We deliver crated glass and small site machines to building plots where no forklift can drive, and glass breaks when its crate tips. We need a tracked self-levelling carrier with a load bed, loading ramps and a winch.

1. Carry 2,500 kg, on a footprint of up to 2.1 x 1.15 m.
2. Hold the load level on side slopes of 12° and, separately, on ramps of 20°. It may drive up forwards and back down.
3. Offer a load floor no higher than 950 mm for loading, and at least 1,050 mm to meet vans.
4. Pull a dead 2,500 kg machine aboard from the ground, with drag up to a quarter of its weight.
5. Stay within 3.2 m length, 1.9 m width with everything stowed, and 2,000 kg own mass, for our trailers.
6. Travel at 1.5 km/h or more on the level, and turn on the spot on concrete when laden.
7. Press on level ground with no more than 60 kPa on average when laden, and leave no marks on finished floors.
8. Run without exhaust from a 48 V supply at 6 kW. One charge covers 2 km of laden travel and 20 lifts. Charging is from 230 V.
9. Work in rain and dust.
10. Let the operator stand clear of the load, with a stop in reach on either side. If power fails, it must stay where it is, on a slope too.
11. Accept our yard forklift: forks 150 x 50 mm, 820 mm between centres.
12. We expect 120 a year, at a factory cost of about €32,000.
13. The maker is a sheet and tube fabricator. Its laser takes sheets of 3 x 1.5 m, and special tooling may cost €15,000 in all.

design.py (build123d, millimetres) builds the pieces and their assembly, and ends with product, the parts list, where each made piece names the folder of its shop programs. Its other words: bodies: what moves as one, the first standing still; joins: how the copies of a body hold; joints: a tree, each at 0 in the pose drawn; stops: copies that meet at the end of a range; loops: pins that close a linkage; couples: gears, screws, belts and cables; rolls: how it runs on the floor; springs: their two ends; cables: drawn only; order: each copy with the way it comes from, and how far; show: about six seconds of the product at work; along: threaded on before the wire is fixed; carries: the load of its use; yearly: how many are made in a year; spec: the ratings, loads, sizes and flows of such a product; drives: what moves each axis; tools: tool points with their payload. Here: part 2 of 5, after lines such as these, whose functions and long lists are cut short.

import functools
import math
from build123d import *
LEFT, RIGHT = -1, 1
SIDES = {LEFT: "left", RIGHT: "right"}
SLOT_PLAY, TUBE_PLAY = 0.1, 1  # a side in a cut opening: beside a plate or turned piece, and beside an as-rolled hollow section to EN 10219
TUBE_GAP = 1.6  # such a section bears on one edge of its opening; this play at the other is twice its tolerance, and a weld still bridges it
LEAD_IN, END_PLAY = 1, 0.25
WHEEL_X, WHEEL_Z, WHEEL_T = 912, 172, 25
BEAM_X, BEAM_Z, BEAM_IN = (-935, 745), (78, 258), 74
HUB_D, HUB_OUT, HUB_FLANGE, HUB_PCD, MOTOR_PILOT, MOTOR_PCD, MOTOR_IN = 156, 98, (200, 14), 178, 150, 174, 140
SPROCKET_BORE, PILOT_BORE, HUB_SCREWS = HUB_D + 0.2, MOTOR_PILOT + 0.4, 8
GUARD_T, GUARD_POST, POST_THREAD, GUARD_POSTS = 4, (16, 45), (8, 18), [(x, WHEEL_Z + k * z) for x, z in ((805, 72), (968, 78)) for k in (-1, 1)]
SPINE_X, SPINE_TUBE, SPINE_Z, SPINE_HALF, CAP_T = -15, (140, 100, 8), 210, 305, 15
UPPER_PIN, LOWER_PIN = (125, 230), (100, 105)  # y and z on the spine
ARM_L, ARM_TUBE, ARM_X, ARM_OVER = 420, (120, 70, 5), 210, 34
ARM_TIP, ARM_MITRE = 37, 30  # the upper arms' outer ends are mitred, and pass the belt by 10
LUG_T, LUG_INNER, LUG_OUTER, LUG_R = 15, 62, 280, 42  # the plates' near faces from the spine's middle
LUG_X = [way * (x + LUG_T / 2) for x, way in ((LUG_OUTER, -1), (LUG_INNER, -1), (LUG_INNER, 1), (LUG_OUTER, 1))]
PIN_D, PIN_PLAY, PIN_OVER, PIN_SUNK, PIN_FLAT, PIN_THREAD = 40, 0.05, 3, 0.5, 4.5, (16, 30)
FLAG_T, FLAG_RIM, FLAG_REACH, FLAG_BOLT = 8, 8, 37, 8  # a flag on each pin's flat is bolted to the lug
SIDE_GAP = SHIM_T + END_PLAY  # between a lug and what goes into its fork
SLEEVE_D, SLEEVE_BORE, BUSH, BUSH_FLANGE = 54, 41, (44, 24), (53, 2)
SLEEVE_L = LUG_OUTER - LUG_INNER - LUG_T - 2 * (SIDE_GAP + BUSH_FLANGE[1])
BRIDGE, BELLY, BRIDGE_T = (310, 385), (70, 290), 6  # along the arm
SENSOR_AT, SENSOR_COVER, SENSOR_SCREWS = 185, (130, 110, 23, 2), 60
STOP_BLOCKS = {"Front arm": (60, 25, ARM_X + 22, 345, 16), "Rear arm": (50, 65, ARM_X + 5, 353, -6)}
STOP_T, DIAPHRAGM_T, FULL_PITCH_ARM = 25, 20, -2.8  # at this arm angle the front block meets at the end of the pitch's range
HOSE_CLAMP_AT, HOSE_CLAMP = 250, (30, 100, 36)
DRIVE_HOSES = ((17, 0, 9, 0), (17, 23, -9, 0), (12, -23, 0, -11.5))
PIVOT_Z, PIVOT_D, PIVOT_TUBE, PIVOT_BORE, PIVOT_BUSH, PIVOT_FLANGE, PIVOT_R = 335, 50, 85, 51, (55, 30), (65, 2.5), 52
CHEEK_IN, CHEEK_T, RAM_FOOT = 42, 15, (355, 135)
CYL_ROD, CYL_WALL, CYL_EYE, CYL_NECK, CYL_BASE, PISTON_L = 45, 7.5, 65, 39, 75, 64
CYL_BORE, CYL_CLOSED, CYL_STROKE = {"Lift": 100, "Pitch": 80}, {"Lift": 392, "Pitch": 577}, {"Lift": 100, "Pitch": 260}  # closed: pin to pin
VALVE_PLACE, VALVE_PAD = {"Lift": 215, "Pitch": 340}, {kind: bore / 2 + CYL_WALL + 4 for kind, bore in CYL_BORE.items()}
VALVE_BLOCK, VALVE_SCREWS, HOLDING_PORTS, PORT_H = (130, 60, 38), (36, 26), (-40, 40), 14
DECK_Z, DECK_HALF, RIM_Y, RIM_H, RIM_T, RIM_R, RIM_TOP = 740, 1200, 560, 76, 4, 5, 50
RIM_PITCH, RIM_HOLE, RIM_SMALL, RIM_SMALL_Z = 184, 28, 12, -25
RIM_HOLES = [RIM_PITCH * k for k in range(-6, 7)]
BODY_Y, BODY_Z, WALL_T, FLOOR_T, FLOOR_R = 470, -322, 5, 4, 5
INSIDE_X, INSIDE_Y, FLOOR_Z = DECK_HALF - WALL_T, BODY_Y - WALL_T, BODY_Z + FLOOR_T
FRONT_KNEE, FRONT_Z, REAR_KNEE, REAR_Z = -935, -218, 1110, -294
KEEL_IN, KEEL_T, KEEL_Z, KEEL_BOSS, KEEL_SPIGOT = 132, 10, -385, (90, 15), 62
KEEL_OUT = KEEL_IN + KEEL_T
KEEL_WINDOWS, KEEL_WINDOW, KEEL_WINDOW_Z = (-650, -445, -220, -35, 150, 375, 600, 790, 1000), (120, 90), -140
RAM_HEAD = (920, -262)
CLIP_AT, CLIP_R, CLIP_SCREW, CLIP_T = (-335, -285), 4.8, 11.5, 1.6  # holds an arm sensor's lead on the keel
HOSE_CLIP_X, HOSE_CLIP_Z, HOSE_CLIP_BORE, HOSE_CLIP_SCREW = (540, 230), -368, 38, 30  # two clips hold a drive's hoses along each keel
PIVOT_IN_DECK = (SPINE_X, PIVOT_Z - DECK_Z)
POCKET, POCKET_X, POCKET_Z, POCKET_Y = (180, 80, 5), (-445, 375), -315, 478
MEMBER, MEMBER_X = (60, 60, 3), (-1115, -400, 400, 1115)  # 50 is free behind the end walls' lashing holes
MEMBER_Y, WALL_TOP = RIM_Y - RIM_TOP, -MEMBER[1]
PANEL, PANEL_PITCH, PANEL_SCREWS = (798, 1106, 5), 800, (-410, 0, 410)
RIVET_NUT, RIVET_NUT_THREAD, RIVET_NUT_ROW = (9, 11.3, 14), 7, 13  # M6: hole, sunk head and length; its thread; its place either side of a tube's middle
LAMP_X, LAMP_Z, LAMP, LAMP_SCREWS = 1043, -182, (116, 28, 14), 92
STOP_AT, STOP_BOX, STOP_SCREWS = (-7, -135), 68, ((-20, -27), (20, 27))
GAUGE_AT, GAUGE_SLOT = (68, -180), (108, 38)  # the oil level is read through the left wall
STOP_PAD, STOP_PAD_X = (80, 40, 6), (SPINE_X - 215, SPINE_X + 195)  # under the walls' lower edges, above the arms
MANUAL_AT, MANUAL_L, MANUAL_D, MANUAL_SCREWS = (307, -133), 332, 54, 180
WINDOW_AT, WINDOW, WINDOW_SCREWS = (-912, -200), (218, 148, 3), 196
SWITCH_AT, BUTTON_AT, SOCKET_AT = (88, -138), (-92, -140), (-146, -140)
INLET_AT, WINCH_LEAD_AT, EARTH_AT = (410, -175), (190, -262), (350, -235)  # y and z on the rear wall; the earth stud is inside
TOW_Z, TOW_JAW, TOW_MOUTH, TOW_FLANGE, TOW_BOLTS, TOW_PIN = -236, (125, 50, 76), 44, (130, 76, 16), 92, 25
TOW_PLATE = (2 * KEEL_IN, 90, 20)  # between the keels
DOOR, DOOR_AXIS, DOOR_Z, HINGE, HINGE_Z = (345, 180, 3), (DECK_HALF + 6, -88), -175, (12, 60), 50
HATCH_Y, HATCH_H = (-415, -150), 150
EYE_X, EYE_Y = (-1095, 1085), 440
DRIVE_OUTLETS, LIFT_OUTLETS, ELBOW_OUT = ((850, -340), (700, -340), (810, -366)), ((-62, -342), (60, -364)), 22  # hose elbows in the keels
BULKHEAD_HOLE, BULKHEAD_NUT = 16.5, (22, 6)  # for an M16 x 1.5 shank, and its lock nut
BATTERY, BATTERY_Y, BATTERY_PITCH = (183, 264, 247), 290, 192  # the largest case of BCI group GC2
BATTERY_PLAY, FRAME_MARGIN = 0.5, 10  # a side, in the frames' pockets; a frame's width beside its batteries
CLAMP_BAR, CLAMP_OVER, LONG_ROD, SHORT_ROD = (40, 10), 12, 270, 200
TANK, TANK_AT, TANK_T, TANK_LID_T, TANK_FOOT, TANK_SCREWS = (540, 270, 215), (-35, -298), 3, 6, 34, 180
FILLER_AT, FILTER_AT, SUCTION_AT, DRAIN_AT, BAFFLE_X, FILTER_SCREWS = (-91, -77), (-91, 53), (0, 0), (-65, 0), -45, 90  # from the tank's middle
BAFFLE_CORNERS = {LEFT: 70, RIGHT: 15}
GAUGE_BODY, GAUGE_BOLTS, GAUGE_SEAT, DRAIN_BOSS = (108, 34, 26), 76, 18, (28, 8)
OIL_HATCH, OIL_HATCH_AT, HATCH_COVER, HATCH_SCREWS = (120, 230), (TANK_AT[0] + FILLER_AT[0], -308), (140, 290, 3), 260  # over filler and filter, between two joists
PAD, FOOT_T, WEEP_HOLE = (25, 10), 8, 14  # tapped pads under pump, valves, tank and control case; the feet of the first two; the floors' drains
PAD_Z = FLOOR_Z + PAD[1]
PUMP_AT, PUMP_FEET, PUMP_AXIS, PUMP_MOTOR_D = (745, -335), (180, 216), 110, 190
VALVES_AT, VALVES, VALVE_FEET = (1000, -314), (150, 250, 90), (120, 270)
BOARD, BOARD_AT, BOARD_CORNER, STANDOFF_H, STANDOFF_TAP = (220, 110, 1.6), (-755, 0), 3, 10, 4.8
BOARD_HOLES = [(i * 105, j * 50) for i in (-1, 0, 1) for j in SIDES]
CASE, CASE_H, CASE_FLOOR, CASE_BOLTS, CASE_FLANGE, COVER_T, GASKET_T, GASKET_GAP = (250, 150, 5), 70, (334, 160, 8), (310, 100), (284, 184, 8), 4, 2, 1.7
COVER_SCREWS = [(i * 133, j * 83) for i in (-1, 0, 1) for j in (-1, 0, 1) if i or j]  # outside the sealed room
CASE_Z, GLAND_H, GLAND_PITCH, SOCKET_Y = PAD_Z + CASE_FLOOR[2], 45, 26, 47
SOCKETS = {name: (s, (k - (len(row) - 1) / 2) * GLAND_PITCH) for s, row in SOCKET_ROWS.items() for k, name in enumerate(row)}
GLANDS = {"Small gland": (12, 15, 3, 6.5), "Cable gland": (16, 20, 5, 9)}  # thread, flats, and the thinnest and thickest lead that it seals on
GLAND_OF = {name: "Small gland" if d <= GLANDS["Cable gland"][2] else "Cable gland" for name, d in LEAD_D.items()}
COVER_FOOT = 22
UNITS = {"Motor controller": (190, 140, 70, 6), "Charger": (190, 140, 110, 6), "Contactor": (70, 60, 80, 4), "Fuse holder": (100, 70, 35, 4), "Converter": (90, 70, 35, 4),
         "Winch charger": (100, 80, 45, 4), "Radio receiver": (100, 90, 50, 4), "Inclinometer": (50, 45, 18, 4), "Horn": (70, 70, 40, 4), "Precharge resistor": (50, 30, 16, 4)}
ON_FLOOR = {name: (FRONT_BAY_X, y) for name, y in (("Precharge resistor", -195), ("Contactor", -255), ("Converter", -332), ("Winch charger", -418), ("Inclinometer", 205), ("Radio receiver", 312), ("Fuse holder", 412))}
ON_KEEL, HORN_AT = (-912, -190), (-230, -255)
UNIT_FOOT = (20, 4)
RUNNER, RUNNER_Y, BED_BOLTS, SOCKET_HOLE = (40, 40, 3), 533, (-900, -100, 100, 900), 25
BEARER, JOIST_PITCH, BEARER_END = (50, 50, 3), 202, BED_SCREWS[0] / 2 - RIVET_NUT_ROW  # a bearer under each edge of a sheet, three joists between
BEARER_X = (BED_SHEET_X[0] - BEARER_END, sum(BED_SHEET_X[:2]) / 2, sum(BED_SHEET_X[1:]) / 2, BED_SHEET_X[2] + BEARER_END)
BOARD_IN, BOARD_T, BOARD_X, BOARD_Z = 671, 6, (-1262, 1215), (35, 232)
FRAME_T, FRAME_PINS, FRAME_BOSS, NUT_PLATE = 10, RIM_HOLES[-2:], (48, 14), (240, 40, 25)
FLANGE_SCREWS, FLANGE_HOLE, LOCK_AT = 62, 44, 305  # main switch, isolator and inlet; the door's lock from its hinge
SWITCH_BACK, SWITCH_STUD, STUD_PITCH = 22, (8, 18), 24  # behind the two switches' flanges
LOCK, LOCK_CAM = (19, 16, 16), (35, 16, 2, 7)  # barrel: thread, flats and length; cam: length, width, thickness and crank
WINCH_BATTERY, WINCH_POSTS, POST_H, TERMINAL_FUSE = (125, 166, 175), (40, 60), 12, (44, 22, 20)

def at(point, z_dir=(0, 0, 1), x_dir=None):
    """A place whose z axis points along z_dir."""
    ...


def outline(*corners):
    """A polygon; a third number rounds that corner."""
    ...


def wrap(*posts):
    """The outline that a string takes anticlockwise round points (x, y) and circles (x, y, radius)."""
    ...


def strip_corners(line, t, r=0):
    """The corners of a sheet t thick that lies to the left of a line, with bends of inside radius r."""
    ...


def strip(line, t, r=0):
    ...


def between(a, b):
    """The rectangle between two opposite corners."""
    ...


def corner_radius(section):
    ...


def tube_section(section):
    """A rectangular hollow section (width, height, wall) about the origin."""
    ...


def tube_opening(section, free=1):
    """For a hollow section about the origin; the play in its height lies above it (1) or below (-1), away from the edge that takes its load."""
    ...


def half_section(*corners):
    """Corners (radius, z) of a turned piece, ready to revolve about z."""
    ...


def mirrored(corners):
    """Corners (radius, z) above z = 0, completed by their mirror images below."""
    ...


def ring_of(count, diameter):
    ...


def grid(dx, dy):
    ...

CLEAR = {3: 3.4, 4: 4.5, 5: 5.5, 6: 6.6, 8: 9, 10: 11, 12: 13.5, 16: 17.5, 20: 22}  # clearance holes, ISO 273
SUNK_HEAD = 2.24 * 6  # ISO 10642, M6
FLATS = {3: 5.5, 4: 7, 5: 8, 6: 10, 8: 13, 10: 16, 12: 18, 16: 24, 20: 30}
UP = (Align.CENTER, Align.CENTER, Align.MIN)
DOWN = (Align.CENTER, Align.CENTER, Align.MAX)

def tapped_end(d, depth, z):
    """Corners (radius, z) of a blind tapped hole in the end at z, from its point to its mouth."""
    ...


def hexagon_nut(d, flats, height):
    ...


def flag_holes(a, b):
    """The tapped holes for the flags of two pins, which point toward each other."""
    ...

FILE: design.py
def make_drive_hub():
    """The hub drive's turning ring gear and cover, with its oil plugs."""
    r, rim, back, seat = HUB_D / 2, HUB_FLANGE[0] / 2, -BEAM_IN + HUB_FLANGE[1] + 0.5, -WHEEL_T / 2
    with BuildPart() as hub:
        revolve(half_section((50.05, back), (r, back), (r, seat - HUB_FLANGE[1]), (rim, seat - HUB_FLANGE[1]), (rim, seat), (r, seat), (r, HUB_OUT, 6), (r - 12, HUB_OUT), (r - 14, HUB_OUT - 4),
                             (0, HUB_OUT - 4), (0, 20.5), (50.05, 20.5)), Axis.Z)
        with Locations(*[(x, y, seat) for x, y in ring_of(HUB_SCREWS, HUB_PCD)]):
            Cylinder(5, HUB_FLANGE[1], align=DOWN, mode=Mode.SUBTRACT)
        with Locations((0, 0, HUB_OUT - 4)):
            Box(80, 22, 2, align=UP)
            with Locations((0, 42), (0, -42)):
                Cylinder(9, 3, align=UP)
    return hub.part


def make_guard_post():
    r, length = GUARD_POST[0] / 2, GUARD_POST[1]
    with BuildPart() as post:
        revolve(half_section(*tapped_end(*POST_THREAD, length), (r, length), (r, 0), (0, 0)), Axis.Z)
    return post.part


def make_motor_guard():
    front = GUARD_POSTS[0][0] - 18
    with BuildPart() as guard:
        with BuildSketch(Plane.XZ):
            add(outline((front, WHEEL_Z - 92, 14), (WHEEL_X + 124, WHEEL_Z - 102, 75), (WHEEL_X + 124, WHEEL_Z + 102, 75), (front, WHEEL_Z + 92, 14)))
            with Locations(*GUARD_POSTS):
                Circle(CLEAR[8] / 2, mode=Mode.SUBTRACT)
        extrude(amount=GUARD_T / 2, both=True)
    return guard.part


# ================================================================ spine, arms and cylinders

def make_spine_tube():
    with BuildPart() as tube:
        with BuildSketch(Plane.YZ):
            add(tube_section(SPINE_TUBE))
        extrude(amount=SPINE_HALF, both=True)
    return tube.part


def make_spine_cap():
    with BuildPart() as cap:
        with BuildSketch(Plane.YZ):
            RectangleRounded(SPINE_TUBE[0] - 10, SPINE_TUBE[1] - 10, 8)
        extrude(amount=CAP_T / 2, both=True)
    return cap.part


def make_cross_plate():
    """Carries the four inner arm pins."""
    pins = [(-LOWER_PIN[0], LOWER_PIN[1]), LOWER_PIN, UPPER_PIN, (-UPPER_PIN[0], UPPER_PIN[1])]
    with BuildPart() as plate:
        with BuildSketch(Plane.YZ):
            add(wrap(*[(*pin, LUG_R) for pin in pins]))
            with Locations(*pins):
                Circle(PIN_D / 2, mode=Mode.SUBTRACT)
            with Locations(*flag_holes(*pins[1:3]), *flag_holes(pins[0], pins[3])):
                Circle(FLAG_BOLT / 2, mode=Mode.SUBTRACT)
            with Locations((0, SPINE_Z)):
                add(tube_opening(SPINE_TUBE), mode=Mode.SUBTRACT)
            with Locations((0, LOWER_PIN[1] + 10)):
                SlotOverall(60, 30, mode=Mode.SUBTRACT)
        extrude(amount=LUG_T / 2, both=True)
    return plate.part


def make_cheek():
    """Stands on the spine, carries the pitch pivot and reaches down behind it for the pitch cylinder."""
    top, tail = SPINE_Z + SPINE_TUBE[1] / 2, SPINE_X + SPINE_HALF + CAP_T
    with BuildPart() as cheek:
        with BuildSketch(Plane.XZ):
            add(wrap((SPINE_X - 125, top), (tail, top), (tail, RAM_FOOT[1] - 5), (*RAM_FOOT, 45), (tail + 25, top - 2, 25), (SPINE_X, PIVOT_Z, 62), (SPINE_X - 125, top + 15)))
            with Locations(*[(SPINE_X + x, top) for x in LUG_X[1:]]):
                Rectangle(LUG_T + 2 * SLOT_PLAY, 2 * (UPPER_PIN[1] + LUG_R - top + SLOT_PLAY), mode=Mode.SUBTRACT)
            with Locations((SPINE_X, PIVOT_Z)):
                Circle(PIVOT_TUBE / 2 + SLOT_PLAY, mode=Mode.SUBTRACT)
            with Locations(RAM_FOOT):
                Circle(PIN_D / 2, mode=Mode.SUBTRACT)
                with Locations((0, FLAG_REACH)):
                    Circle(FLAG_BOLT / 2, mode=Mode.SUBTRACT)
        extrude(amount=CHEEK_T / 2, both=True)
    return cheek.part


def sleeve(outside, bore, bush, half):
    """A tube with a seat for a bush in each end."""
    r, seat = outside / 2, bush[0] / 2
    upper = [(bore / 2, half - bush[1]), (seat, half - bush[1]), (seat, half - LEAD_IN), (seat + LEAD_IN, half), (r - LEAD_IN, half), (r, half - LEAD_IN)]
    with BuildPart() as tube:
        revolve(half_section(*mirrored(upper)), Axis.Z)
    return tube.part


PIVOT_HALF = KEEL_IN - SIDE_GAP - PIVOT_FLANGE[1]


def make_pivot_tube():
    return sleeve(PIVOT_TUBE, PIVOT_BORE, PIVOT_BUSH, PIVOT_HALF)


def make_arm_sleeve():
    return sleeve(SLEEVE_D - 2 * SLOT_PLAY, SLEEVE_BORE, BUSH, SLEEVE_L / 2)


SENSOR_HOLES = [(x, SENSOR_AT + y) for x, y in grid(SENSOR_SCREWS, SENSOR_COVER[0] + COVER_FOOT + 4)]
CLAMP_HOLES = [(0, HOSE_CLAMP_AT + k * 42) for k in (-1, 1)]


def arm_tube(tapped, tip=ARM_TIP, mitre=ARM_MITRE):
    """An arm along y from its inner pin, with tapped holes (x, y, size) in its top; its axis ends tip beyond the outer pin."""
    half = ARM_TUBE[1] / 2
    slope = half * math.tan(math.radians(mitre))
    with BuildPart() as arm:
        with BuildSketch(Plane.XZ.offset(ARM_OVER)):
            add(tube_section(ARM_TUBE))
        extrude(amount=-ARM_OVER - ARM_L - tip - slope)
        with BuildSketch(Plane.YZ):
            add(outline((-ARM_OVER, -half), (ARM_L + tip + slope, -half), (ARM_L + tip - slope, half), (-ARM_OVER, half)))
        extrude(amount=ARM_TUBE[0], both=True, mode=Mode.INTERSECT)
        with BuildSketch(Plane.YZ), Locations((0, 0), (ARM_L, 0)):
            Circle(SLEEVE_D / 2)
        extrude(amount=ARM_TUBE[0], both=True, mode=Mode.SUBTRACT)
        for x, y, d in tapped:
            with Locations((x, y, ARM_TUBE[1] / 2)):
                Cylinder(d / 2, ARM_TUBE[2], align=DOWN, mode=Mode.SUBTRACT)
    return arm.part


def foot_screws(unit):
    return [k * (UNITS[unit][0] + UNIT_FOOT[0]) / 2 for k in (-1, 1)]


def make_lower_arm():
    return arm_tube([], ARM_OVER, 0)


def make_front_arm():
    return arm_tube([(x, y, 5) for x, y in SENSOR_HOLES] + [(0, SENSOR_AT + y, 4) for y in foot_screws("Inclinometer")])


def make_rear_arm():
    return arm_tube([(x, y, 5) for x, y in CLAMP_HOLES])


def stop_block(arm):
    """Its top slopes as the body's stop pad does when it meets it."""
    length, height, _, _, pitch = STOP_BLOCKS[arm]
    rise = length / 2 * math.tan(math.radians(pitch))
    with BuildPart() as block:
        with BuildSketch(Plane.XZ):
            add(outline((-length / 2, 0), (length / 2, 0), (length / 2, height + rise, 5), (-length / 2, height - rise, 5)))
        extrude(amount=STOP_T / 2, both=True)
    return block.part


def make_stop_block():
    return stop_block("Front arm")


def make_rear_block():
    return stop_block("Rear arm")


def make_diaphragm():
    """Bears on the arm's top wall at z = 0, under a stop block, and takes its 125 kN to both webs; it is welded in from the arm's open end before the sleeve"""
    width, height = (size - 2 * (ARM_TUBE[2] + TUBE_PLAY) for size in ARM_TUBE[:2])
    with BuildPart() as plate:
        with BuildSketch(Plane.XZ), Locations((0, -height / 2)):
            RectangleRounded(width, height, corner_radius(ARM_TUBE))
        extrude(amount=DIAPHRAGM_T / 2, both=True)
    return plate.part


def arm_tie(span):
    """Ties a front arm to the rear one."""
    half = ARM_X - 25
    with BuildPart() as tie:
        with BuildSketch(), Locations((0, sum(span) / 2)):
            RectangleRounded(2 * half, span[1] - span[0], 10)
        extrude(amount=BRIDGE_T)
    return tie.part


def make_arm_bridge():
    return arm_tie(BRIDGE)


def make_belly_plate():
    return arm_tie(BELLY)


def pin(d, half):
    """Tempered bar, ground to f7 and hard chromed. Its upper end has a flat for the flag, toward x."""
    r, head, tip = (d - PIN_PLAY) / 2, half + FLAG_T - PIN_SUNK, -half - PIN_OVER
    with BuildPart() as bar:
        revolve(half_section(*tapped_end(*PIN_THREAD, head), (r - LEAD_IN, head), (r, head - LEAD_IN), (r, tip + LEAD_IN), (r - LEAD_IN, tip), (0, tip)), Axis.Z)
        with Locations((d / 2, 0, half)):
            Box(2 * PIN_FLAT, d, FLAG_T, align=UP, mode=Mode.SUBTRACT)
    return bar.part


def flag(d):
    """Keeps a pin from turning and from sliding out; its tail points along x."""
    with BuildPart() as plate:
        with BuildSketch():
            add(wrap((0, 0, d / 2 + FLAG_RIM), (FLAG_REACH, 0, 1.5 * FLAG_BOLT)))
            Circle(d / 2 + SLOT_PLAY, mode=Mode.SUBTRACT)
            add(between((d / 2 - PIN_FLAT + SLOT_PLAY, -d / 2 + 3), (d / 2 + 1, d / 2 - 3)))
            with Locations((FLAG_REACH, 0)):
                Circle(CLEAR[FLAG_BOLT] / 2, mode=Mode.SUBTRACT)
        extrude(amount=FLAG_T)
    return plate.part


def make_pin_flag():
    return flag(PIN_D)


def make_pivot_flag():
    return flag(PIVOT_D)


PIN_HALF = {"Arm pin": LUG_OUTER + LUG_T, "Pivot pin": KEEL_OUT + KEEL_BOSS[1], "Foot pin": CHEEK_IN + CHEEK_T, "Head pin": KEEL_OUT}


def make_arm_pin():
    return pin(PIN_D, PIN_HALF["Arm pin"])


def make_pivot_pin():
    return pin(PIVOT_D, PIN_HALF["Pivot pin"])


def make_foot_pin():
    return pin(PIN_D, PIN_HALF["Foot pin"])


def make_head_pin():
    return pin(PIN_D, PIN_HALF["Head pin"])


def cylinder_eye(width, way):
    """A bushed cross tube along y, with its neck toward way."""
    with BuildPart(mode=Mode.PRIVATE) as eye:
        Cylinder(CYL_EYE / 2, width, rotation=(90, 0, 0))
        with Locations((way * CYL_NECK / 2, 0, 0)):
            Box(CYL_NECK, 60, CYL_ROD + 5)
        Cylinder(PIN_D / 2, width, rotation=(90, 0, 0), mode=Mode.SUBTRACT)
    return eye.part


def make_barrel(kind, half):
    """Along x from its pin, with the pad for the holding valve on top; base and gland end the piston's stroke."""
    front, gland, bore, tube = CYL_CLOSED[kind] - CYL_NECK - 12, CYL_BASE + PISTON_L + CYL_STROKE[kind], CYL_BORE[kind] / 2, CYL_BORE[kind] / 2 + CYL_WALL
    with BuildPart() as barrel:
        with BuildSketch():
            add(outline((CYL_NECK, 0), (CYL_BASE, 0), (CYL_BASE, bore), (gland, bore), (gland, CYL_ROD / 2 + 0.05), (front, CYL_ROD / 2 + 0.05), (front, tube, 3), (CYL_NECK, tube, 6)))
        revolve(axis=Axis.X)
        add(cylinder_eye(2 * (half - SIDE_GAP), 1))
        with Locations((VALVE_PLACE[kind], 0, VALVE_PAD[kind])):
            Box(VALVE_BLOCK[0] - 20, 38, 10, align=DOWN)
            with Locations(*grid(*VALVE_SCREWS)):
                Cylinder(3, 9, align=DOWN, mode=Mode.SUBTRACT)
    return barrel.part


def make_rod(kind, half):
    neck, piston, face = CYL_CLOSED[kind] - CYL_NECK, CYL_BORE[kind] / 2 - 0.05, CYL_BASE + PISTON_L
    with BuildPart() as rod:
        with BuildSketch():
            add(outline((CYL_BASE, 0), (neck, 0), (neck, CYL_ROD / 2), (face, CYL_ROD / 2), (face, piston), (CYL_BASE, piston)))
        revolve(axis=Axis.X)
        with Locations((CYL_CLOSED[kind], 0, 0)):
            add(cylinder_eye(2 * (half - SIDE_GAP), -1))
    return rod.part


def make_holding_valve():
    """Twin counterbalance valve on the cylinder's pad: two cartridges and two hose ports."""
    with BuildPart() as valve:
        Box(*VALVE_BLOCK, align=UP)
        with Locations((0, 0, VALVE_BLOCK[2] / 2)):
            Cylinder(11, VALVE_BLOCK[0] + 60, rotation=(0, 90, 0))
        with Locations(*[(x, 0, VALVE_BLOCK[2]) for x in HOLDING_PORTS]):
            Cylinder(11, PORT_H, align=UP)
        with Locations(*grid(*VALVE_SCREWS)):
            Hole(CLEAR[6] / 2)
    return valve.part


def make_sensor_cover():
    """Folded, along x, with a foot at each end and a cable notch in each side flap."""
    length, width, height, t = SENSOR_COVER
    x, y, foot = length / 2, width / 2, length / 2 + COVER_FOOT
    with BuildPart() as cover:
        with BuildSketch(Plane.XZ):
            add(strip([(-foot, 0), (t - x, 0), (t - x, height - t), (x - t, height - t), (x - t, 0), (foot, 0)], t, t))
        extrude(amount=y - 2 * t - 1, both=True)
        with BuildSketch(Plane.YZ):
            add(strip([(t - y, 1), (t - y, height - t), (y - t, height - t), (y - t, 1)], t, t))
        extrude(amount=x - 2 * t - 1, both=True)
        with BuildSketch(Plane.XZ):
            RectangleRounded(16, 28, 4)
        extrude(amount=y, both=True, mode=Mode.SUBTRACT)
        with Locations(*grid(length + COVER_FOOT + 4, SENSOR_SCREWS)):
            Hole(CLEAR[5] / 2)
    return cover.part


def make_hose_clamp():
    """Block clamp for three hoses that run along x."""
    with BuildPart() as clamp:
        Box(*HOSE_CLAMP, align=UP)
        with BuildSketch(Plane.YZ):
            for d, lane, _, _ in DRIVE_HOSES:
                with Locations((lane, HOSE_CLAMP[2] / 2)):
                    Circle(d / 2 + SLOT_PLAY)
        extrude(amount=HOSE_CLAMP[0] / 2, both=True, mode=Mode.SUBTRACT)
        with Locations(*[(x, y - HOSE_CLAMP_AT) for x, y in CLAMP_HOLES]):
            Hole(CLEAR[5] / 2)
    return clamp.part


# ================================================================ body

POCKET_EDGES = [x + k * POCKET[0] / 2 for x in POCKET_X for k in (-1, 1)]
# The middle floors space the two pockets, so most of their openings' play lies outward; the end floors are then pushed up to them.
POCKET_OPENINGS = [(x + k * (TUBE_GAP - TUBE_PLAY), POCKET_Z) for k, x in zip((-1, 1), POCKET_X)]
FRONT_LINE = [(-INSIDE_X, FRONT_Z), (FRONT_KNEE, BODY_Z), (POCKET_EDGES[0], BODY_Z)]
REAR_LINE = [(POCKET_EDGES[3], BODY_Z), (REAR_KNEE, BODY_Z), (INSIDE_X, REAR_Z)]
CHAMFER_SLOPE = (BODY_Z - FRONT_Z) / (FRONT_KNEE + INSIDE_X)
FRONT_EYE = (EYE_X[0], FRONT_Z + CHAMFER_SLOPE * (EYE_X[0] + INSIDE_X))
CHAMFER_UP = Vector(-CHAMFER_SLOPE, 0, 1).normalized()


def row_length(count):
    return BATTERY[0] + (count - 1) * BATTERY_PITCH


def battery_row(middle, count):
    """Where its batteries stand, rear to front."""
    return [middle + ((count - 1) / 2 - k) * BATTERY_PITCH for k in range(count)]


def spread(centre, dx=0, dy=0):
    """Two points about a centre."""
    return [(centre[0] + k * dx / 2, centre[1] + k * dy / 2) for k in (-1, 1)]


def about(centre, points):
    return [(centre[0] + x, centre[1] + y) for x, y in points]


def wall_holes(side):
    """(x, z, diameter) of the round holes in a side wall; those of thread size are tapped."""
    holes = [(x, z, 4) for k in (-1, 1) for x, z in spread((k * LAMP_X, LAMP_Z), dy=LAMP_SCREWS)] + [(k * LAMP_X, LAMP_Z, 9) for k in (-1, 1)]
    holes += [(STOP_AT[0] - side * x, STOP_AT[1] + z, CLEAR[4]) for x, z in STOP_SCREWS] + [(*STOP_AT, 14)]
    if side == LEFT:
        return holes + [(x, z, CLEAR[6]) for x, z in spread(MANUAL_AT, MANUAL_SCREWS)]
    holes += [(x, z, 5) for x, z in spread(WINDOW_AT, WINDOW_SCREWS)] + [(x, z, 5) for x, z in spread(SWITCH_AT, dy=FLANGE_SCREWS)]
    return holes + [(*SWITCH_AT, FLANGE_HOLE), (*BUTTON_AT, 16), (*SOCKET_AT, 16)]


def side_wall(side):
    with BuildPart() as wall:
        with BuildSketch(Plane.XZ):
            add(outline((-INSIDE_X, WALL_TOP), *FRONT_LINE[:2], *REAR_LINE[1:], (INSIDE_X, WALL_TOP)))
            with Locations(*POCKET_OPENINGS):
                add(tube_opening(POCKET, -1), mode=Mode.SUBTRACT)
            for x, z, d in wall_holes(side):
                with Locations((x, z)):
                    Circle(d / 2, mode=Mode.SUBTRACT)
            if side == LEFT:
                with Locations(GAUGE_AT):
                    SlotOverall(*GAUGE_SLOT, rotation=90, mode=Mode.SUBTRACT)
            else:
                with Locations(WINDOW_AT):
                    RectangleRounded(WINDOW[0] - 50, WINDOW[1] - 30, 10, mode=Mode.SUBTRACT)
        extrude(amount=WALL_T / 2, both=True)
    return wall.part


def make_left_wall():
    return side_wall(LEFT)


def make_right_wall():
    return side_wall(RIGHT)


def make_keel():
    """One of the two girders that run the length of the body and come down to the pitch pivot."""
    knee, start = strip_corners(FRONT_LINE, FLOOR_T)[-2:]
    with BuildPart() as keel:
        with BuildSketch(Plane.XZ):
            add(outline((-INSIDE_X, WALL_TOP), (-INSIDE_X, start[1] + 0.6), (*knee[:2], FLOOR_R + 1), (POCKET_X[0], FLOOR_Z), (POCKET_X[0], BODY_Z), (SPINE_X + 150, BODY_Z), (SPINE_X + 150, KEEL_Z),
                        (850, KEEL_Z, 200), (1050, BODY_Z), *REAR_LINE[1:], (INSIDE_X, WALL_TOP)))
            add(wrap((SPINE_X - 285, BODY_Z), (*PIVOT_IN_DECK, PIVOT_R), (SPINE_X + 150, KEEL_Z), (SPINE_X + 150, BODY_Z)))
            with Locations(*POCKET_OPENINGS):
                add(tube_opening(POCKET, -1), mode=Mode.SUBTRACT)
            with Locations(*[(x, KEEL_WINDOW_Z) for x in KEEL_WINDOWS]):
                SlotOverall(*KEEL_WINDOW, mode=Mode.SUBTRACT)
            for points, d in (([PIVOT_IN_DECK], KEEL_SPIGOT + 2 * SLOT_PLAY), ([RAM_HEAD], PIN_D), (about(RAM_HEAD, [(-FLAG_REACH, 0)]), FLAG_BOLT), (DRIVE_OUTLETS + LIFT_OUTLETS, BULKHEAD_HOLE),
                              (about(CLIP_AT, [(CLIP_SCREW, 0)]) + [(x, HOSE_CLIP_Z + HOSE_CLIP_SCREW) for x in HOSE_CLIP_X], 5),
                              (about(ON_KEEL, [(x, 0) for x in foot_screws("Charger")]), 6), (about(HORN_AT, [(x, 0) for x in foot_screws("Horn")]), 4)):
                with Locations(*points):
                    Circle(d / 2, mode=Mode.SUBTRACT)
        extrude(amount=KEEL_T / 2, both=True)
    return keel.part


def make_keel_boss():
    """Holds the pitch pin; its spigot stands in the keel."""
    bore, spigot, flange, top = PIVOT_D / 2, KEEL_SPIGOT / 2, KEEL_BOSS[0] / 2, KEEL_BOSS[1]
    with BuildPart() as boss:
        revolve(half_section((bore, -KEEL_T), (spigot, -KEEL_T), (spigot, 0), (flange, 0), (flange, top), (bore, top)), Axis.Z)
        ends = boss.faces().filter_by(Axis.Z).sort_by(Axis.Z)
        chamfer(ends[0].edges() + ends[-1].edges(), LEAD_IN)
        with Locations((FLAG_REACH, 0, top)):
            Hole(FLAG_BOLT / 2)
    return boss.part


def make_stop_pad():
    with BuildPart() as pad:
        with BuildSketch():
            RectangleRounded(*STOP_PAD[:2], 4)
        extrude(amount=-STOP_PAD[2])
    return pad.part


def make_fork_pocket():
    with BuildPart() as pocket:
        with BuildSketch(Plane.XZ):
            add(tube_section(POCKET))
        extrude(amount=POCKET_Y, both=True)
    return pocket.part


CASE_HOLES = about(BOARD_AT, grid(*CASE_BOLTS))
AERIAL_PLACE = at((FRONT_EYE[0], 0, FRONT_EYE[1]), -CHAMFER_UP)
WEEP_Y = INSIDE_Y - 16
TANK_HOLES = about(TANK_AT, grid(TANK[0] + TANK_FOOT + 10, TANK_SCREWS))
PUMP_HOLES, VALVE_HOLES = about(PUMP_AT, grid(*PUMP_FEET)), about(VALVES_AT, grid(*VALVE_FEET))


def floor_plate(line, y0, y1, holes):
    """A floor along a line (x, z) with holes (x, y, diameter) in its level part; those of thread size are tapped."""
    with BuildPart() as plate:
        with BuildSketch(Plane.XZ.offset(-y0)):
            add(strip(line, FLOOR_T, FLOOR_R))
        extrude(amount=y0 - y1)
        for x, y, d in holes:
            with Locations((x, y, BODY_Z)):
                Cylinder(d / 2, FLOOR_T, align=UP, mode=Mode.SUBTRACT)
    return plate.part


def make_front_floor():
    """Each of its three bays drains at both ends."""
    holes = [(FRONT_KNEE + 30, k * (KEEL_OUT + 20), WEEP_HOLE) for k in (-1, 0, 1)] + [(POCKET_EDGES[0] - 16, k * WEEP_Y, WEEP_HOLE) for k in (-1, 0, 1)]
    holes += [(x + dx, y, UNITS[unit][3]) for unit, (x, y) in ON_FLOOR.items() for dx in foot_screws(unit)]
    with BuildPart() as plate:
        add(floor_plate(FRONT_LINE, -INSIDE_Y, INSIDE_Y, holes))
        with Locations(*[at((FRONT_EYE[0], s * EYE_Y, FRONT_EYE[1]), CHAMFER_UP) for s in SIDES]):
            Cylinder(CLEAR[10] / 2, 3 * FLOOR_T, mode=Mode.SUBTRACT)
        with Locations(AERIAL_PLACE):
            Cylinder(BULKHEAD_HOLE / 2, 3 * FLOOR_T, mode=Mode.SUBTRACT)
    return plate.part


MIDDLE_LINE = [(POCKET_EDGES[1], BODY_Z), (POCKET_EDGES[2], BODY_Z)]


def make_battery_floor():
    return floor_plate(MIDDLE_LINE, KEEL_OUT, INSIDE_Y, [(x + k * 20, WEEP_Y, WEEP_HOLE) for (x, _), k in zip(MIDDLE_LINE, (1, -1))])

def make_tank_floor():
    """The tank's drain plug is reached through it."""
    return floor_plate(MIDDLE_LINE, -INSIDE_Y, -KEEL_OUT, [(*about(TANK_AT, [DRAIN_AT])[0], DRAIN_BOSS[0] + 16)])


def rear_holes(side):
    return [(EYE_X[1], side * EYE_Y, CLEAR[10]), *[(x, side * WEEP_Y, WEEP_HOLE) for x in (POCKET_EDGES[3] + 20, EYE_X[1] - 45)]]


def make_pump_floor():
    return floor_plate(REAR_LINE, -INSIDE_Y, -KEEL_OUT, rear_holes(LEFT))


def make_rear_floor():
    return floor_plate(REAR_LINE, KEEL_OUT, INSIDE_Y, rear_holes(RIGHT))


def make_pad():
    """Welded on the floor, for one M8 bolt."""
    with BuildPart() as pad:
        with BuildSketch():
            RectangleRounded(PAD[0], PAD[0], 4)
            Circle(4, mode=Mode.SUBTRACT)
        extrude(amount=PAD[1])
    return pad.part


def end_wall(bottom):
    """The sketch of an end wall, which closes the rim too."""
    half = [(BODY_Y, bottom), (BODY_Y, -RIM_H), (RIM_Y, -RIM_H, RIM_R + RIM_T), (RIM_Y, 0, RIM_R + RIM_T)]
    with BuildSketch(mode=Mode.PRIVATE) as sketch:
        add(outline(*half, *[(-y, *rest) for y, *rest in half[::-1]]))
        with Locations((0, -RIM_H / 2)), GridLocations(RIM_PITCH, 0, 6, 1):
            Circle(RIM_HOLE / 2, mode=Mode.SUBTRACT)
    return sketch.sketch


def make_front_wall():
    with BuildPart() as wall:
        with BuildSketch(Plane.YZ):
            add(end_wall(FRONT_Z))
        extrude(amount=WALL_T / 2, both=True)
    return wall.part


def make_rear_wall():
    with BuildPart() as wall:
        with BuildSketch(Plane.YZ):
            add(end_wall(REAR_Z))
            with Locations((sum(HATCH_Y) / 2, DOOR_Z)):
                RectangleRounded(HATCH_Y[1] - HATCH_Y[0], HATCH_H, 10, mode=Mode.SUBTRACT)
            for points, d in (([INLET_AT], FLANGE_HOLE), (spread(INLET_AT, dy=FLANGE_SCREWS), 5), ([WINCH_LEAD_AT], 16), (spread((0, TOW_Z), TOW_BOLTS), CLEAR[16])):
                with Locations(*points):
                    Circle(d / 2, mode=Mode.SUBTRACT)
        extrude(amount=WALL_T / 2, both=True)
    return wall.part


def make_tow_plate():
    """Behind the rear wall; takes the coupling's pull to the keels."""
    with BuildPart() as plate:
        with BuildSketch():
            RectangleRounded(*TOW_PLATE[:2], 6)
            with GridLocations(TOW_BOLTS, 0, 2, 1):
                Circle(8, mode=Mode.SUBTRACT)
        extrude(amount=TOW_PLATE[2])
    return plate.part


def make_tow_jaw():
    """Pin coupling; x runs to the rear from the wall."""
    reach, width, height = TOW_JAW
    with BuildPart() as jaw:
        with BuildSketch():
            add(wrap((0, -width / 2), (reach, 0, width / 2), (0, width / 2)))
            with Locations((reach, 0)):
                Circle(TOW_PIN / 2 + 0.5, mode=Mode.SUBTRACT)
        extrude(amount=height / 2, both=True)
        with BuildSketch(Plane.XZ), Locations((reach + width, 0)):
            SlotCenterToCenter(2 * reach, TOW_MOUTH)
        extrude(amount=width, both=True, mode=Mode.SUBTRACT)
        with BuildSketch(Plane.YZ):
            RectangleRounded(*TOW_FLANGE[:2], 12)
            with GridLocations(TOW_BOLTS, 0, 2, 1):
                Circle(CLEAR[16] / 2, mode=Mode.SUBTRACT)
        extrude(amount=TOW_FLANGE[2])
    return jaw.part


def make_tow_pin():
    """The coupling's own pin, with a bow; its collar bears at z = 0."""
    r, tip = TOW_PIN / 2, -TOW_JAW[2] - 14
    with BuildPart() as bolt:
        revolve(half_section((0, tip), (r - 4, tip), (r, tip + 8), (r, 0), (r + 4, 0), (r + 4, 10, 3), (0, 10)), Axis.Z)
        with Locations((0, 0, 22)):
            Torus(16, 4, rotation=(0, 90, 0))
    return bolt.part


def make_rim():
    """The channel along each side, with its lashing holes."""
    with BuildPart() as rim:
        with BuildSketch(Plane.YZ):
            add(strip([(BODY_Y, -RIM_H), (RIM_Y, -RIM_H), (RIM_Y, 0), (MEMBER_Y, 0)], RIM_T, RIM_R))
        extrude(amount=INSIDE_X, both=True)
        with BuildSketch(Plane.XZ.offset(-RIM_Y)):
            with Locations(*[(x, -RIM_H / 2) for x in RIM_HOLES]):
                Circle(RIM_HOLE / 2)
            with Locations(*[(x + RIM_PITCH / 2, RIM_SMALL_Z) for x in RIM_HOLES[:-1]]):
                Circle(RIM_SMALL / 2)
        extrude(amount=RIM_T, mode=Mode.SUBTRACT)
        with Locations(*[(x, RUNNER_Y, 0) for x in BED_BOLTS]):
            Cylinder(CLEAR[10] / 2, RIM_T, align=DOWN, mode=Mode.SUBTRACT)
    return rim.part


FRAME_PIN_X = sum(FRAME_PINS) / 2


def make_nut_plate():
    """Inside the rim, for the winch frame's pins"""
    with BuildPart() as plate:
        with BuildSketch():
            RectangleRounded(*NUT_PLATE[:2], 6)
            with GridLocations(RIM_PITCH, 0, 2, 1):
                Circle(PIN_TIP[0] / 2, mode=Mode.SUBTRACT)
        extrude(amount=NUT_PLATE[2])
    return plate.part


PANEL_EDGE = PANEL_PITCH / 2 - RIVET_NUT_ROW  # the panels' screws from their middle


def rivet_nut_holes(ys, wall):
    """The tool that cuts two rows of countersunk holes in a tube's top at z = 0."""
    hole, head, _ = RIVET_NUT
    with BuildPart(mode=Mode.PRIVATE) as tool:
        revolve(half_section((0, 0), (head / 2, 0), (hole / 2, (hole - head) / 2), (hole / 2, -wall), (0, -wall)), Axis.Z)
    return [Pos(k * RIVET_NUT_ROW, y) * tool.part for k in (-1, 1) for y in ys]


def make_cross_member():
    """Carries two panels' edges."""
    with BuildPart() as member:
        with BuildSketch(Plane.XZ), Locations((0, -MEMBER[1] / 2)):
            add(tube_section(MEMBER))
        extrude(amount=MEMBER_Y, both=True)
        add(rivet_nut_holes(PANEL_SCREWS, MEMBER[2]), mode=Mode.SUBTRACT)
    return member.part


def deck_panel(screws, bolts):
    with BuildPart() as panel:
        with BuildSketch():
            RectangleRounded(*PANEL[:2], 6)
            with Locations(*[(x, s * RUNNER_Y) for x in bolts for s in SIDES]):
                Circle(CLEAR[10] / 2, mode=Mode.SUBTRACT)
        extrude(amount=PANEL[2])
        with Locations(*[(x, y, PANEL[2]) for x in screws for y in PANEL_SCREWS]):
            CounterSinkHole(CLEAR[6] / 2, SUNK_HEAD / 2, counter_sink_angle=90)
    return panel.part


END_PANEL_SCREWS = (-PANEL_EDGE, MEMBER_X[3] - RIVET_NUT_ROW - PANEL_PITCH)


def make_middle_panel():
    with BuildPart() as panel:
        add(deck_panel((-PANEL_EDGE, PANEL_EDGE), BED_BOLTS[1:3]))
        with BuildSketch(), Locations(OIL_HATCH_AT):
            RectangleRounded(*OIL_HATCH, 15)
            with GridLocations(0, HATCH_SCREWS, 1, 2):
                Circle(3)
        extrude(amount=PANEL[2], mode=Mode.SUBTRACT)
    return panel.part


def make_hatch_cover():
    """Lifts out between two joists once the bed's middle sheet is off"""
    with BuildPart() as cover:
        with BuildSketch():
            RectangleRounded(*HATCH_COVER[:2], 15)
            with GridLocations(0, HATCH_SCREWS, 1, 2):
                Circle(CLEAR[6] / 2, mode=Mode.SUBTRACT)
        extrude(amount=HATCH_COVER[2])
    return cover.part


def make_end_panel():
    return deck_panel(END_PANEL_SCREWS, [BED_BOLTS[3] - PANEL_PITCH])


def make_window():
    with BuildPart() as pane:
        with BuildSketch():
            RectangleRounded(*WINDOW[:2], 6)
            with GridLocations(WINDOW_SCREWS, 0, 2, 1):
                Circle(CLEAR[6] / 2, mode=Mode.SUBTRACT)
        extrude(amount=WINDOW[2])
    return pane.part


def double_d(d, flats):
    with BuildSketch(mode=Mode.PRIVATE) as sketch:
        Circle(d / 2)
        Rectangle(2 * d, flats, mode=Mode.INTERSECT)
    return sketch.sketch


def make_door():
    """Along x from its hinge edge; its outside is z = 0."""
    with BuildPart() as door:
        with BuildSketch():
            add(outline((0, -DOOR[1] / 2), (DOOR[0], -DOOR[1] / 2, 14), (DOOR[0], DOOR[1] / 2, 14), (0, DOOR[1] / 2)))
            with Locations((LOCK_AT, 0)):
                add(double_d(LOCK[0] + 2 * SLOT_PLAY, LOCK[1] + 2 * SLOT_PLAY), mode=Mode.SUBTRACT)
        extrude(amount=-DOOR[2])
    return door.part


def make_hinge_pin():
    """The lower half of a weld-on hinge."""
    with BuildPart() as half:
        Cylinder(HINGE[0] / 2, HINGE[1] / 2, align=DOWN)
        Cylinder(3.45, 20, align=UP)
    return half.part


def make_hinge_socket():
    with BuildPart() as half:
        Cylinder(HINGE[0] / 2, HINGE[1] / 2, align=UP)
        Cylinder(3.5, 22, align=UP, mode=Mode.SUBTRACT)
    return half.part


LOCK_PLUG, LOCK_SQUARE, LOCK_NUT, CAM_ROOT = 13, 8, (22, 3), -LOCK[2] - 0.2


def make_cam_lock():
    """The barrel; its two flats keep it from turning in the door."""
    with BuildPart() as barrel:
        extrude(double_d(*LOCK[:2]), amount=-LOCK[2])
        Cylinder(11.5, 2.5, align=UP)
        chamfer(barrel.edges().group_by(Axis.Z)[-1], 1)
        Hole(LOCK_PLUG / 2 + 0.05)
    return barrel.part


def make_lock_plug():
    """Turned a quarter by the key; its square carries the tongue."""
    with BuildPart() as plug:
        with Locations((0, 0, CAM_ROOT)):
            Cylinder(LOCK_PLUG / 2, 2.5 - CAM_ROOT, align=UP)
            Box(LOCK_SQUARE, LOCK_SQUARE, LOCK_CAM[2] - 0.1, align=DOWN)
            Cylinder(2.5, 16, mode=Mode.SUBTRACT)
        with Locations((0, 0, 2.5)):
            Box(2.3, 7.8, 8, align=DOWN, mode=Mode.SUBTRACT)
    return plug.part


def make_lock_nut():
    return hexagon_nut(LOCK[0], *LOCK_NUT)


def make_lock_tongue():
    """Along x; it is cranked toward the door, and passes 0.7 behind the wall."""
    length, width, t, crank = LOCK_CAM
    with BuildPart() as tongue:
        with BuildSketch(Plane.XZ):
            add(strip([(-width / 2, -t), (12, -t), (16, crank - t), (length, crank - t)], t, 1))
        extrude(amount=width / 2, both=True)
        with BuildSketch():
            add(outline((-width / 2, -width / 2, 7), (length, -width / 2, 3), (length, width / 2, 3), (-width / 2, width / 2, 7)))
            Rectangle(LOCK_SQUARE + 0.1, LOCK_SQUARE + 0.1, mode=Mode.SUBTRACT)
        extrude(amount=2 * crank, both=True, mode=Mode.INTERSECT)
    return tongue.part


# ================================================================ bought units on and in the body

def make_lamp():
    """Amber side marker, with two screw holes."""
    with BuildPart() as lamp:
        with BuildSketch():
            SlotOverall(*LAMP[:2])
        extrude(amount=5)
        with BuildSketch():
            SlotOverall(LAMP_SCREWS - 14, LAMP[1] - 6)
        extrude(amount=LAMP[2])
        fillet(lamp.edges().group_by(Axis.Z)[-1], 6)
        with GridLocations(LAMP_SCREWS, 0, 2, 1):
            Hole(CLEAR[4] / 2)
    return lamp.part


def make_stop_base():
    with BuildPart() as base:
        with BuildSketch():
            RectangleRounded(STOP_BOX, STOP_BOX, 6)
        extrude(amount=27)
        with Locations(*STOP_SCREWS):
            Cylinder(2, 12, align=UP, mode=Mode.SUBTRACT)
    return base.part


def make_stop_lid():
    with BuildPart() as lid:
        with BuildSketch(Plane.XY.offset(27)):
            RectangleRounded(STOP_BOX, STOP_BOX, 6)
        extrude(amount=26)
        fillet(lid.edges().group_by(Axis.Z)[-1], 3)
        with Locations(*[(x, y, 53) for x, y in grid(52, 52)]):
            Hole(3.5, 4)
    return lid.part


def make_stop_head():
    with BuildPart() as head:
        revolve(half_section((0, 53), (14.5, 53), (14.5, 64), (10, 64), (10, 73), (20, 75), (20, 90, 8), (0, 92)), Axis.Z)
    return head.part


def make_manual_holder():
    """Tube with a screw cap at the rear, on two feet."""
    r, half = MANUAL_D / 2, MANUAL_L / 2
    with BuildPart() as holder:
        with BuildSketch(Plane.XY.offset(r + 8)):
            add(outline((-half, 0), (half, 0), (half, r + 4, 4), (half - 105, r + 4), (half - 108, r), (-half, r, 12)))
        revolve(axis=Axis((0, 0, r + 8), (1, 0, 0)))
        with GridLocations(MANUAL_SCREWS, 0, 2, 1):
            Box(30, 36, 20, align=UP)
            Cylinder(3, 17, align=UP, mode=Mode.SUBTRACT)
    return holder.part


def flanged(*front, studs=True):
    """A panel unit with an oval flange and a round body behind the panel, a switch's with its two studs; front: corners (radius, z) of what stands out."""
    with BuildPart() as unit:
        with BuildSketch():
            add(wrap((-FLANGE_SCREWS / 2, 0, 8), (0, 0, 27), (FLANGE_SCREWS / 2, 0, 8), (0, 0, 27)))
        extrude(amount=4)
        revolve(half_section((0, -SWITCH_BACK), (FLANGE_HOLE / 2 - 0.5, -SWITCH_BACK), (FLANGE_HOLE / 2 - 0.5, 4), *front), Axis.Z)
        if studs:
            with Locations((0, 0, -SWITCH_BACK)), GridLocations(0, STUD_PITCH, 1, 2):
                Cylinder(SWITCH_STUD[0] / 2, SWITCH_STUD[1], align=DOWN)
        with GridLocations(FLANGE_SCREWS, 0, 2, 1):
            Hole(CLEAR[5] / 2)
    return unit.part


def make_main_switch():
    with BuildPart() as switch:
        add(flanged((13, 4), (11, 34), (0, 34)))
        with Locations((0, 8, 34)):
            Box(7, 46, 22, align=UP)
    return switch.part


def make_isolator():
    return flanged((20, 4), (20, 14), (12, 16), (12, 42), (26, 44), (26, 62, 7), (0, 64))


def make_charging_inlet():
    """With the lead's grey coupler pushed in."""
    return flanged((22, 4), (22, 50), (17, 55), (15, 90), (8, 95), (8, 108), (0, 108), studs=False)


def make_mains_plug():
    with BuildPart() as plug:
        revolve(half_section((0, 0), (7, 0), (9, -20), (17, -35), (19, -75), (0, -75)), Axis.Z)
        with Locations((0, 0, -75)), GridLocations(19, 0, 2, 1):
            Cylinder(2.4, 19, align=DOWN)
    return plug.part


def make_reset_button():
    with BuildPart() as button:
        revolve(half_section((0, -20), (8, -20), (8, 0), (14, 0), (14, 10), (10, 10), (10, 16, 3), (0, 16)), Axis.Z)
    return button.part


def make_remote_socket():
    with BuildPart() as socket:
        revolve(half_section((0, -20), (8, -20), (8, 0), (15, 0), (15, 8), (12, 8), (12, 35), (16, 35), (16, 55), (11, 55), (11, 45), (0, 45)), Axis.Z)
    return socket.part


def make_winch_socket():
    """With the plug of the winch frame's lead pushed in."""
    with BuildPart() as socket:
        revolve(half_section((0, -20), (8, -20), (8, 0), (12, 0), (12, 22), (10, 24), (8, 42), (0, 42)), Axis.Z)
    return socket.part


def make_aerial():
    """A puck on a threaded neck."""
    with BuildPart() as aerial:
        revolve(half_section((0, -14), (8, -14), (8, 0), (25, 0), (23, 14, 6), (0, 14)), Axis.Z)
    return aerial.part


ELBOW_SHANK = KEEL_T + BULKHEAD_NUT[1] + 12


def make_hose_elbow():
    """Bulkhead elbow: the shank passes a plain hole in the keel and takes a lock nut, and the outlet points along x."""
    with BuildPart() as elbow:
        Cylinder(8, ELBOW_SHANK, align=DOWN)
        with BuildSketch():
            RegularPolygon(11, 6, major_radius=False)
        extrude(amount=8)
        Cylinder(9, ELBOW_OUT + 9, align=UP)
        with BuildSketch(Plane.YZ), Locations((0, ELBOW_OUT)):
            Circle(8)
        extrude(amount=40)
        with BuildSketch(Plane.YZ.offset(14)), Locations((0, ELBOW_OUT)):
            RegularPolygon(10.5, 6, major_radius=False)
        extrude(amount=14)
    return elbow.part


POSTS = [(k * 55, k * 90) for k in (-1, 1)]


def make_battery():
    with BuildPart() as battery:
        Box(*BATTERY, align=UP)
        fillet(battery.edges().filter_by(Axis.Z), 8)
        with Locations(*[(x, y, BATTERY[2]) for x, y in POSTS]):
            Cylinder(10, 12, align=UP)
    return battery.part


def clamp_bar(span):
    with BuildPart() as bar:
        with BuildSketch():
            RectangleRounded(span + 26, CLAMP_BAR[0], 6)
            with GridLocations(span, 0, 2, 1):
                Circle(CLEAR[8] / 2, mode=Mode.SUBTRACT)
        extrude(amount=CLAMP_BAR[1])
    return bar.part


def battery_frame(length, width, count=1, pitch=0, margin=FRAME_MARGIN):
    """Welded on the floor round the batteries' feet; the clamp's rods screw into its ends."""
    row = length + (count - 1) * pitch
    with BuildPart() as frame:
        with BuildSketch():
            RectangleRounded(row + 4 * CLAMP_OVER, width + 2 * margin, 10)
            with GridLocations(pitch, 0, count, 1):
                RectangleRounded(length + 2 * BATTERY_PLAY, width + 2 * BATTERY_PLAY, 3, mode=Mode.SUBTRACT)
            with GridLocations(row + 2 * CLAMP_OVER, 0, 2, 1):
                Circle(4, mode=Mode.SUBTRACT)
        extrude(amount=CLAMP_BAR[1])
    return frame.part


def make_long_frame():
    return battery_frame(*BATTERY[:2], 3, BATTERY_PITCH)


def make_short_frame():
    return battery_frame(*BATTERY[:2])


def make_box_frame():
    return battery_frame(*WINCH_BATTERY[:2], margin=8)


def make_long_clamp():
    return clamp_bar(row_length(3) + 2 * CLAMP_OVER)


def make_short_clamp():
    return clamp_bar(BATTERY[0] + 2 * CLAMP_OVER)


def make_box_clamp():
    return clamp_bar(WINCH_BATTERY[0] + 2 * CLAMP_OVER)


GAUGE_PLACE = at((GAUGE_AT[0] - TANK_AT[0], -TANK[1] / 2, GAUGE_AT[1] - PAD_Z), (0, -1, 0), (0, 0, 1))  # on the tank


def make_tank_shell():
    half = TANK[1] / 2
    with BuildPart() as shell:
        with BuildSketch(Plane.YZ):
            add(strip([(-half, TANK[2]), (-half, 0), (half, 0), (half, TANK[2])], TANK_T, TANK_T + 1))
        extrude(amount=TANK[0] / 2, both=True)
        with Locations(GAUGE_PLACE), GridLocations(GAUGE_BOLTS, 0, 2, 1):
            Hole(CLEAR[10] / 2, TANK_T)
        with Locations(DRAIN_AT):
            Hole(CLEAR[16] / 2)
    return shell.part


def make_tank_baffle():
    """Between return and suction; the oil passes the lower corner that lies away from the filter."""
    half, top, far, near = TANK[1] / 2 - TANK_T, TANK[2] - 25, BAFFLE_CORNERS[LEFT], BAFFLE_CORNERS[RIGHT]
    with BuildPart() as baffle:
        with BuildSketch(Plane.YZ):
            add(outline((far - half, TANK_T), (half - near, TANK_T), (half, TANK_T + near), (half, top), (-half, top), (-half, TANK_T + far)))
        extrude(amount=TANK_T)
    return baffle.part


def make_level_gauge():
    """Sight glass with a thermometer, along x; its two hollow bolts let the oil in."""
    with BuildPart() as gauge:
        with BuildSketch():
            SlotOverall(*GAUGE_BODY[:2])
        extrude(amount=GAUGE_BODY[2])
        with Locations((0, 0, GAUGE_BODY[2])):
            Box(40, 16, 3, align=DOWN, mode=Mode.SUBTRACT)
            with GridLocations(GAUGE_BOLTS, 0, 2, 1):
                CounterBoreHole(CLEAR[10] / 2, 13, GAUGE_BODY[2] - GAUGE_SEAT)
    return gauge.part


def make_drain_plug():
    """DIN 908, with its sealing ring."""
    with BuildPart() as plug:
        Cylinder(10.5, 4.5, align=UP)
        Cylinder(8, 10, align=DOWN)
        with BuildSketch(Plane.XY.offset(4.5)):
            RegularPolygon(4, 6, major_radius=False)
        extrude(amount=-7.5, mode=Mode.SUBTRACT)
    return plug.part


def make_tank_end():
    """With the tank's foot."""
    x = TANK[0] / 2
    with BuildPart() as end:
        with BuildSketch(Plane.XZ):
            add(strip([(x, TANK[2]), (x, 0), (x + TANK_FOOT, 0)], TANK_T, TANK_T + 1))
        extrude(amount=TANK[1] / 2, both=True)
        with Locations(*spread((x + TANK_FOOT / 2 + 5, 0), dy=TANK_SCREWS)):
            Hole(CLEAR[8] / 2)
    return end.part


def make_tank_lid():
    with BuildPart() as lid:
        with BuildSketch():
            Rectangle(TANK[0] + 2 * TANK_T, TANK[1])
            for points, d in (([FILLER_AT], 46), ([FILTER_AT], 66), ([SUCTION_AT], 34), (spread(FILTER_AT, dy=FILTER_SCREWS), 6)):
                with Locations(*points):
                    Circle(d / 2, mode=Mode.SUBTRACT)
        extrude(amount=TANK_LID_T)
    return lid.part


def make_filler():
    with BuildPart() as filler:
        revolve(half_section((0, 55), (35, 55, 8), (35, 30), (28, 30), (28, 0), (22.7, 0), (22.7, -10), (20, -10), (20, 30), (0, 30)), Axis.Z)
    return filler.part


def make_suction_pipe():
    """Weld-in dip pipe with an elbow toward -y."""
    with BuildPart() as pipe:
        Cylinder(16.85, TANK[2] - 25, align=DOWN)
        Cylinder(21, 47, align=UP)
        with BuildSketch(Plane.XZ), Locations((0, 26)):
            Circle(17)
        extrude(amount=45)
    return pipe.part


def make_return_filter():
    with BuildPart() as unit:
        with BuildSketch():
            add(wrap((-FILTER_SCREWS / 2, 0, 10), (0, 0, 40), (FILTER_SCREWS / 2, 0, 10), (0, 0, 40)))
        extrude(amount=8)
        revolve(half_section((0, -170), (30, -170), (32, 0), (34, 0), (34, 56, 6), (0, 56)), Axis.Z)
        with BuildSketch(Plane.XZ), Locations((0, 28)):
            Circle(14)
        extrude(amount=52)
        with GridLocations(FILTER_SCREWS, 0, 2, 1):
            Hole(CLEAR[6] / 2)
    return unit.part


PUMP_X = 185  # the gear pump's middle from the motor's


def make_pump_unit():
    """Foot-mounted motor with the gear pump on its flange, toward x; the suction port is in the pump's end cover."""
    with BuildPart() as unit:
        Box(PUMP_FEET[0] + 26, PUMP_FEET[1] + 26, FOOT_T, align=UP)
        Box(PUMP_FEET[0] - 40, 90, 40, align=UP)
        with BuildSketch(Plane.XY.offset(PUMP_AXIS)):
            add(outline((-130, 0), (PUMP_X - 45, 0), (PUMP_X - 45, 55), (110, 60), (110, PUMP_MOTOR_D / 2, 5), (-130, PUMP_MOTOR_D / 2, 15)))
        revolve(axis=Axis((0, 0, PUMP_AXIS), (1, 0, 0)))
        with Locations((PUMP_X, 0, PUMP_AXIS)):
            Box(90, 85, 100)
        with Locations((-60, 0, PUMP_AXIS + PUMP_MOTOR_D / 2 + 10)):
            Box(80, 70, 50)
        with Locations(*grid(*PUMP_FEET)):
            Cylinder(CLEAR[8] / 2, FOOT_T, align=UP, mode=Mode.SUBTRACT)
    return unit.part


VALVE_SECTIONS, VALVE_PORTS = [42 * k for k in range(-2, 3)], 50


def make_valve_bank():
    """Inlet with relief valve and five proportional sections, each with two coils and two ports."""
    with BuildPart() as bank:
        Box(VALVE_FEET[0] + 24, VALVE_FEET[1] + 24, FOOT_T, align=UP)
        Box(VALVES[0] - 60, *VALVES[1:], align=UP)
        with Locations(*[(0, y, 45) for y in VALVE_SECTIONS]):
            Cylinder(18, VALVES[0] + 30, rotation=(0, 90, 0))
        with Locations(*[(k * VALVE_PORTS / 2, y, VALVES[2]) for y in VALVE_SECTIONS for k in (-1, 1)]):
            Cylinder(10, 12, align=UP)
        with Locations(*grid(*VALVE_FEET)):
            Cylinder(CLEAR[8] / 2, FOOT_T, align=UP, mode=Mode.SUBTRACT)
    return bank.part


def make_unit(name):
    """A sealed electric unit on two feet."""
    length, width, height, d = UNITS[name]
    with BuildPart() as unit:
        Box(length, width, height, align=UP)
        fillet(unit.edges().filter_by(Axis.X).group_by(Axis.Z)[-1], 5)
        Box(length + 2 * UNIT_FOOT[0], 0.6 * width, UNIT_FOOT[1], align=UP)
        with Locations(*[(x, 0) for x in foot_screws(name)]):
            Hole(CLEAR[d] / 2)
    return unit.part


def make_control_board():
    with BuildPart() as board:
        with BuildSketch():
            RectangleRounded(*BOARD[:2], BOARD_CORNER)
            with Locations(*BOARD_HOLES):
                Circle(1.6, mode=Mode.SUBTRACT)
        extrude(amount=BOARD[2])
    return board.part


def make_standoff():
    """M3, male below and female above."""
    with BuildPart() as standoff:
        with BuildSketch():
            RegularPolygon(FLATS[3] / 2, 6, major_radius=False)
        extrude(amount=STANDOFF_H)
        Cylinder(1.5, FLOOR_T, align=DOWN)
        with Locations((0, 0, STANDOFF_H)):
            Hole(1.5, 7)
    return standoff.part


def make_case_floor():
    """The floor of the board's sealed case; the standoffs' holes are blind."""
    blind = half_section(*tapped_end(3, STANDOFF_TAP, CASE_FLOOR[2]), (0, CASE_FLOOR[2]))
    with BuildPart() as floor:
        with BuildSketch():
            RectangleRounded(*CASE_FLOOR[:2], 10)
            with Locations(*grid(*CASE_BOLTS)):
                Circle(CLEAR[8] / 2, mode=Mode.SUBTRACT)
        extrude(amount=CASE_FLOOR[2])
        with Locations(*BOARD_HOLES):
            add(revolve(blind, Axis.Z, mode=Mode.PRIVATE), mode=Mode.SUBTRACT)
    return floor.part


def make_case_wall():
    """A ring of hollow section, tapped for a gland in line with each socket."""
    with BuildPart() as wall:
        extrude(tube_section(CASE), amount=CASE_H)
        for name, (s, x) in SOCKETS.items():
            with Locations(at((x, s * CASE[1] / 2, GLAND_H), (0, s, 0))):
                Hole(GLANDS[GLAND_OF[name]][0] / 2, CASE[2])
    return wall.part


def case_rim(t, hole, opening=True):
    """The outline that flange, gasket and cover share."""
    with BuildPart() as rim:
        with BuildSketch():
            RectangleRounded(*CASE_FLANGE[:2], 9)
            if opening:
                RectangleRounded(CASE[0] - 2 * CASE[2], CASE[1] - 2 * CASE[2], 4, mode=Mode.SUBTRACT)
            with Locations(*COVER_SCREWS):
                Circle(hole / 2, mode=Mode.SUBTRACT)
        extrude(amount=t)
    return rim.part


def make_case_flange():
    return case_rim(CASE_FLANGE[2], 5)


def make_case_gasket():
    return case_rim(GASKET_T, CLEAR[5])


def make_board_cover():
    return case_rim(COVER_T, CLEAR[5], opening=False)


# ================================================================ load bed and ramps

def make_runner():
    """Bolted through its lower wall; the spanner's socket passes the upper one."""
    x0, x1 = BEARER_X[0] - BEARER[0] / 2, BEARER_X[-1] + BEARER[0] / 2
    with BuildPart() as runner:
        with BuildSketch(Plane.YZ.offset(x0)):
            add(tube_section(RUNNER))
        extrude(amount=x1 - x0)
        with Locations(*[(x, 0) for x in BED_BOLTS]):
            Hole(CLEAR[10] / 2)
            Cylinder(SOCKET_HOLE / 2, RUNNER[1], align=UP, mode=Mode.SUBTRACT)
    return runner.part


def make_joist():
    with BuildPart() as joist:
        with BuildSketch(Plane.XZ), Locations((0, -BEARER[1] / 2)):
            add(tube_section(BEARER))
        extrude(amount=BOARD_IN, both=True)
    return joist.part
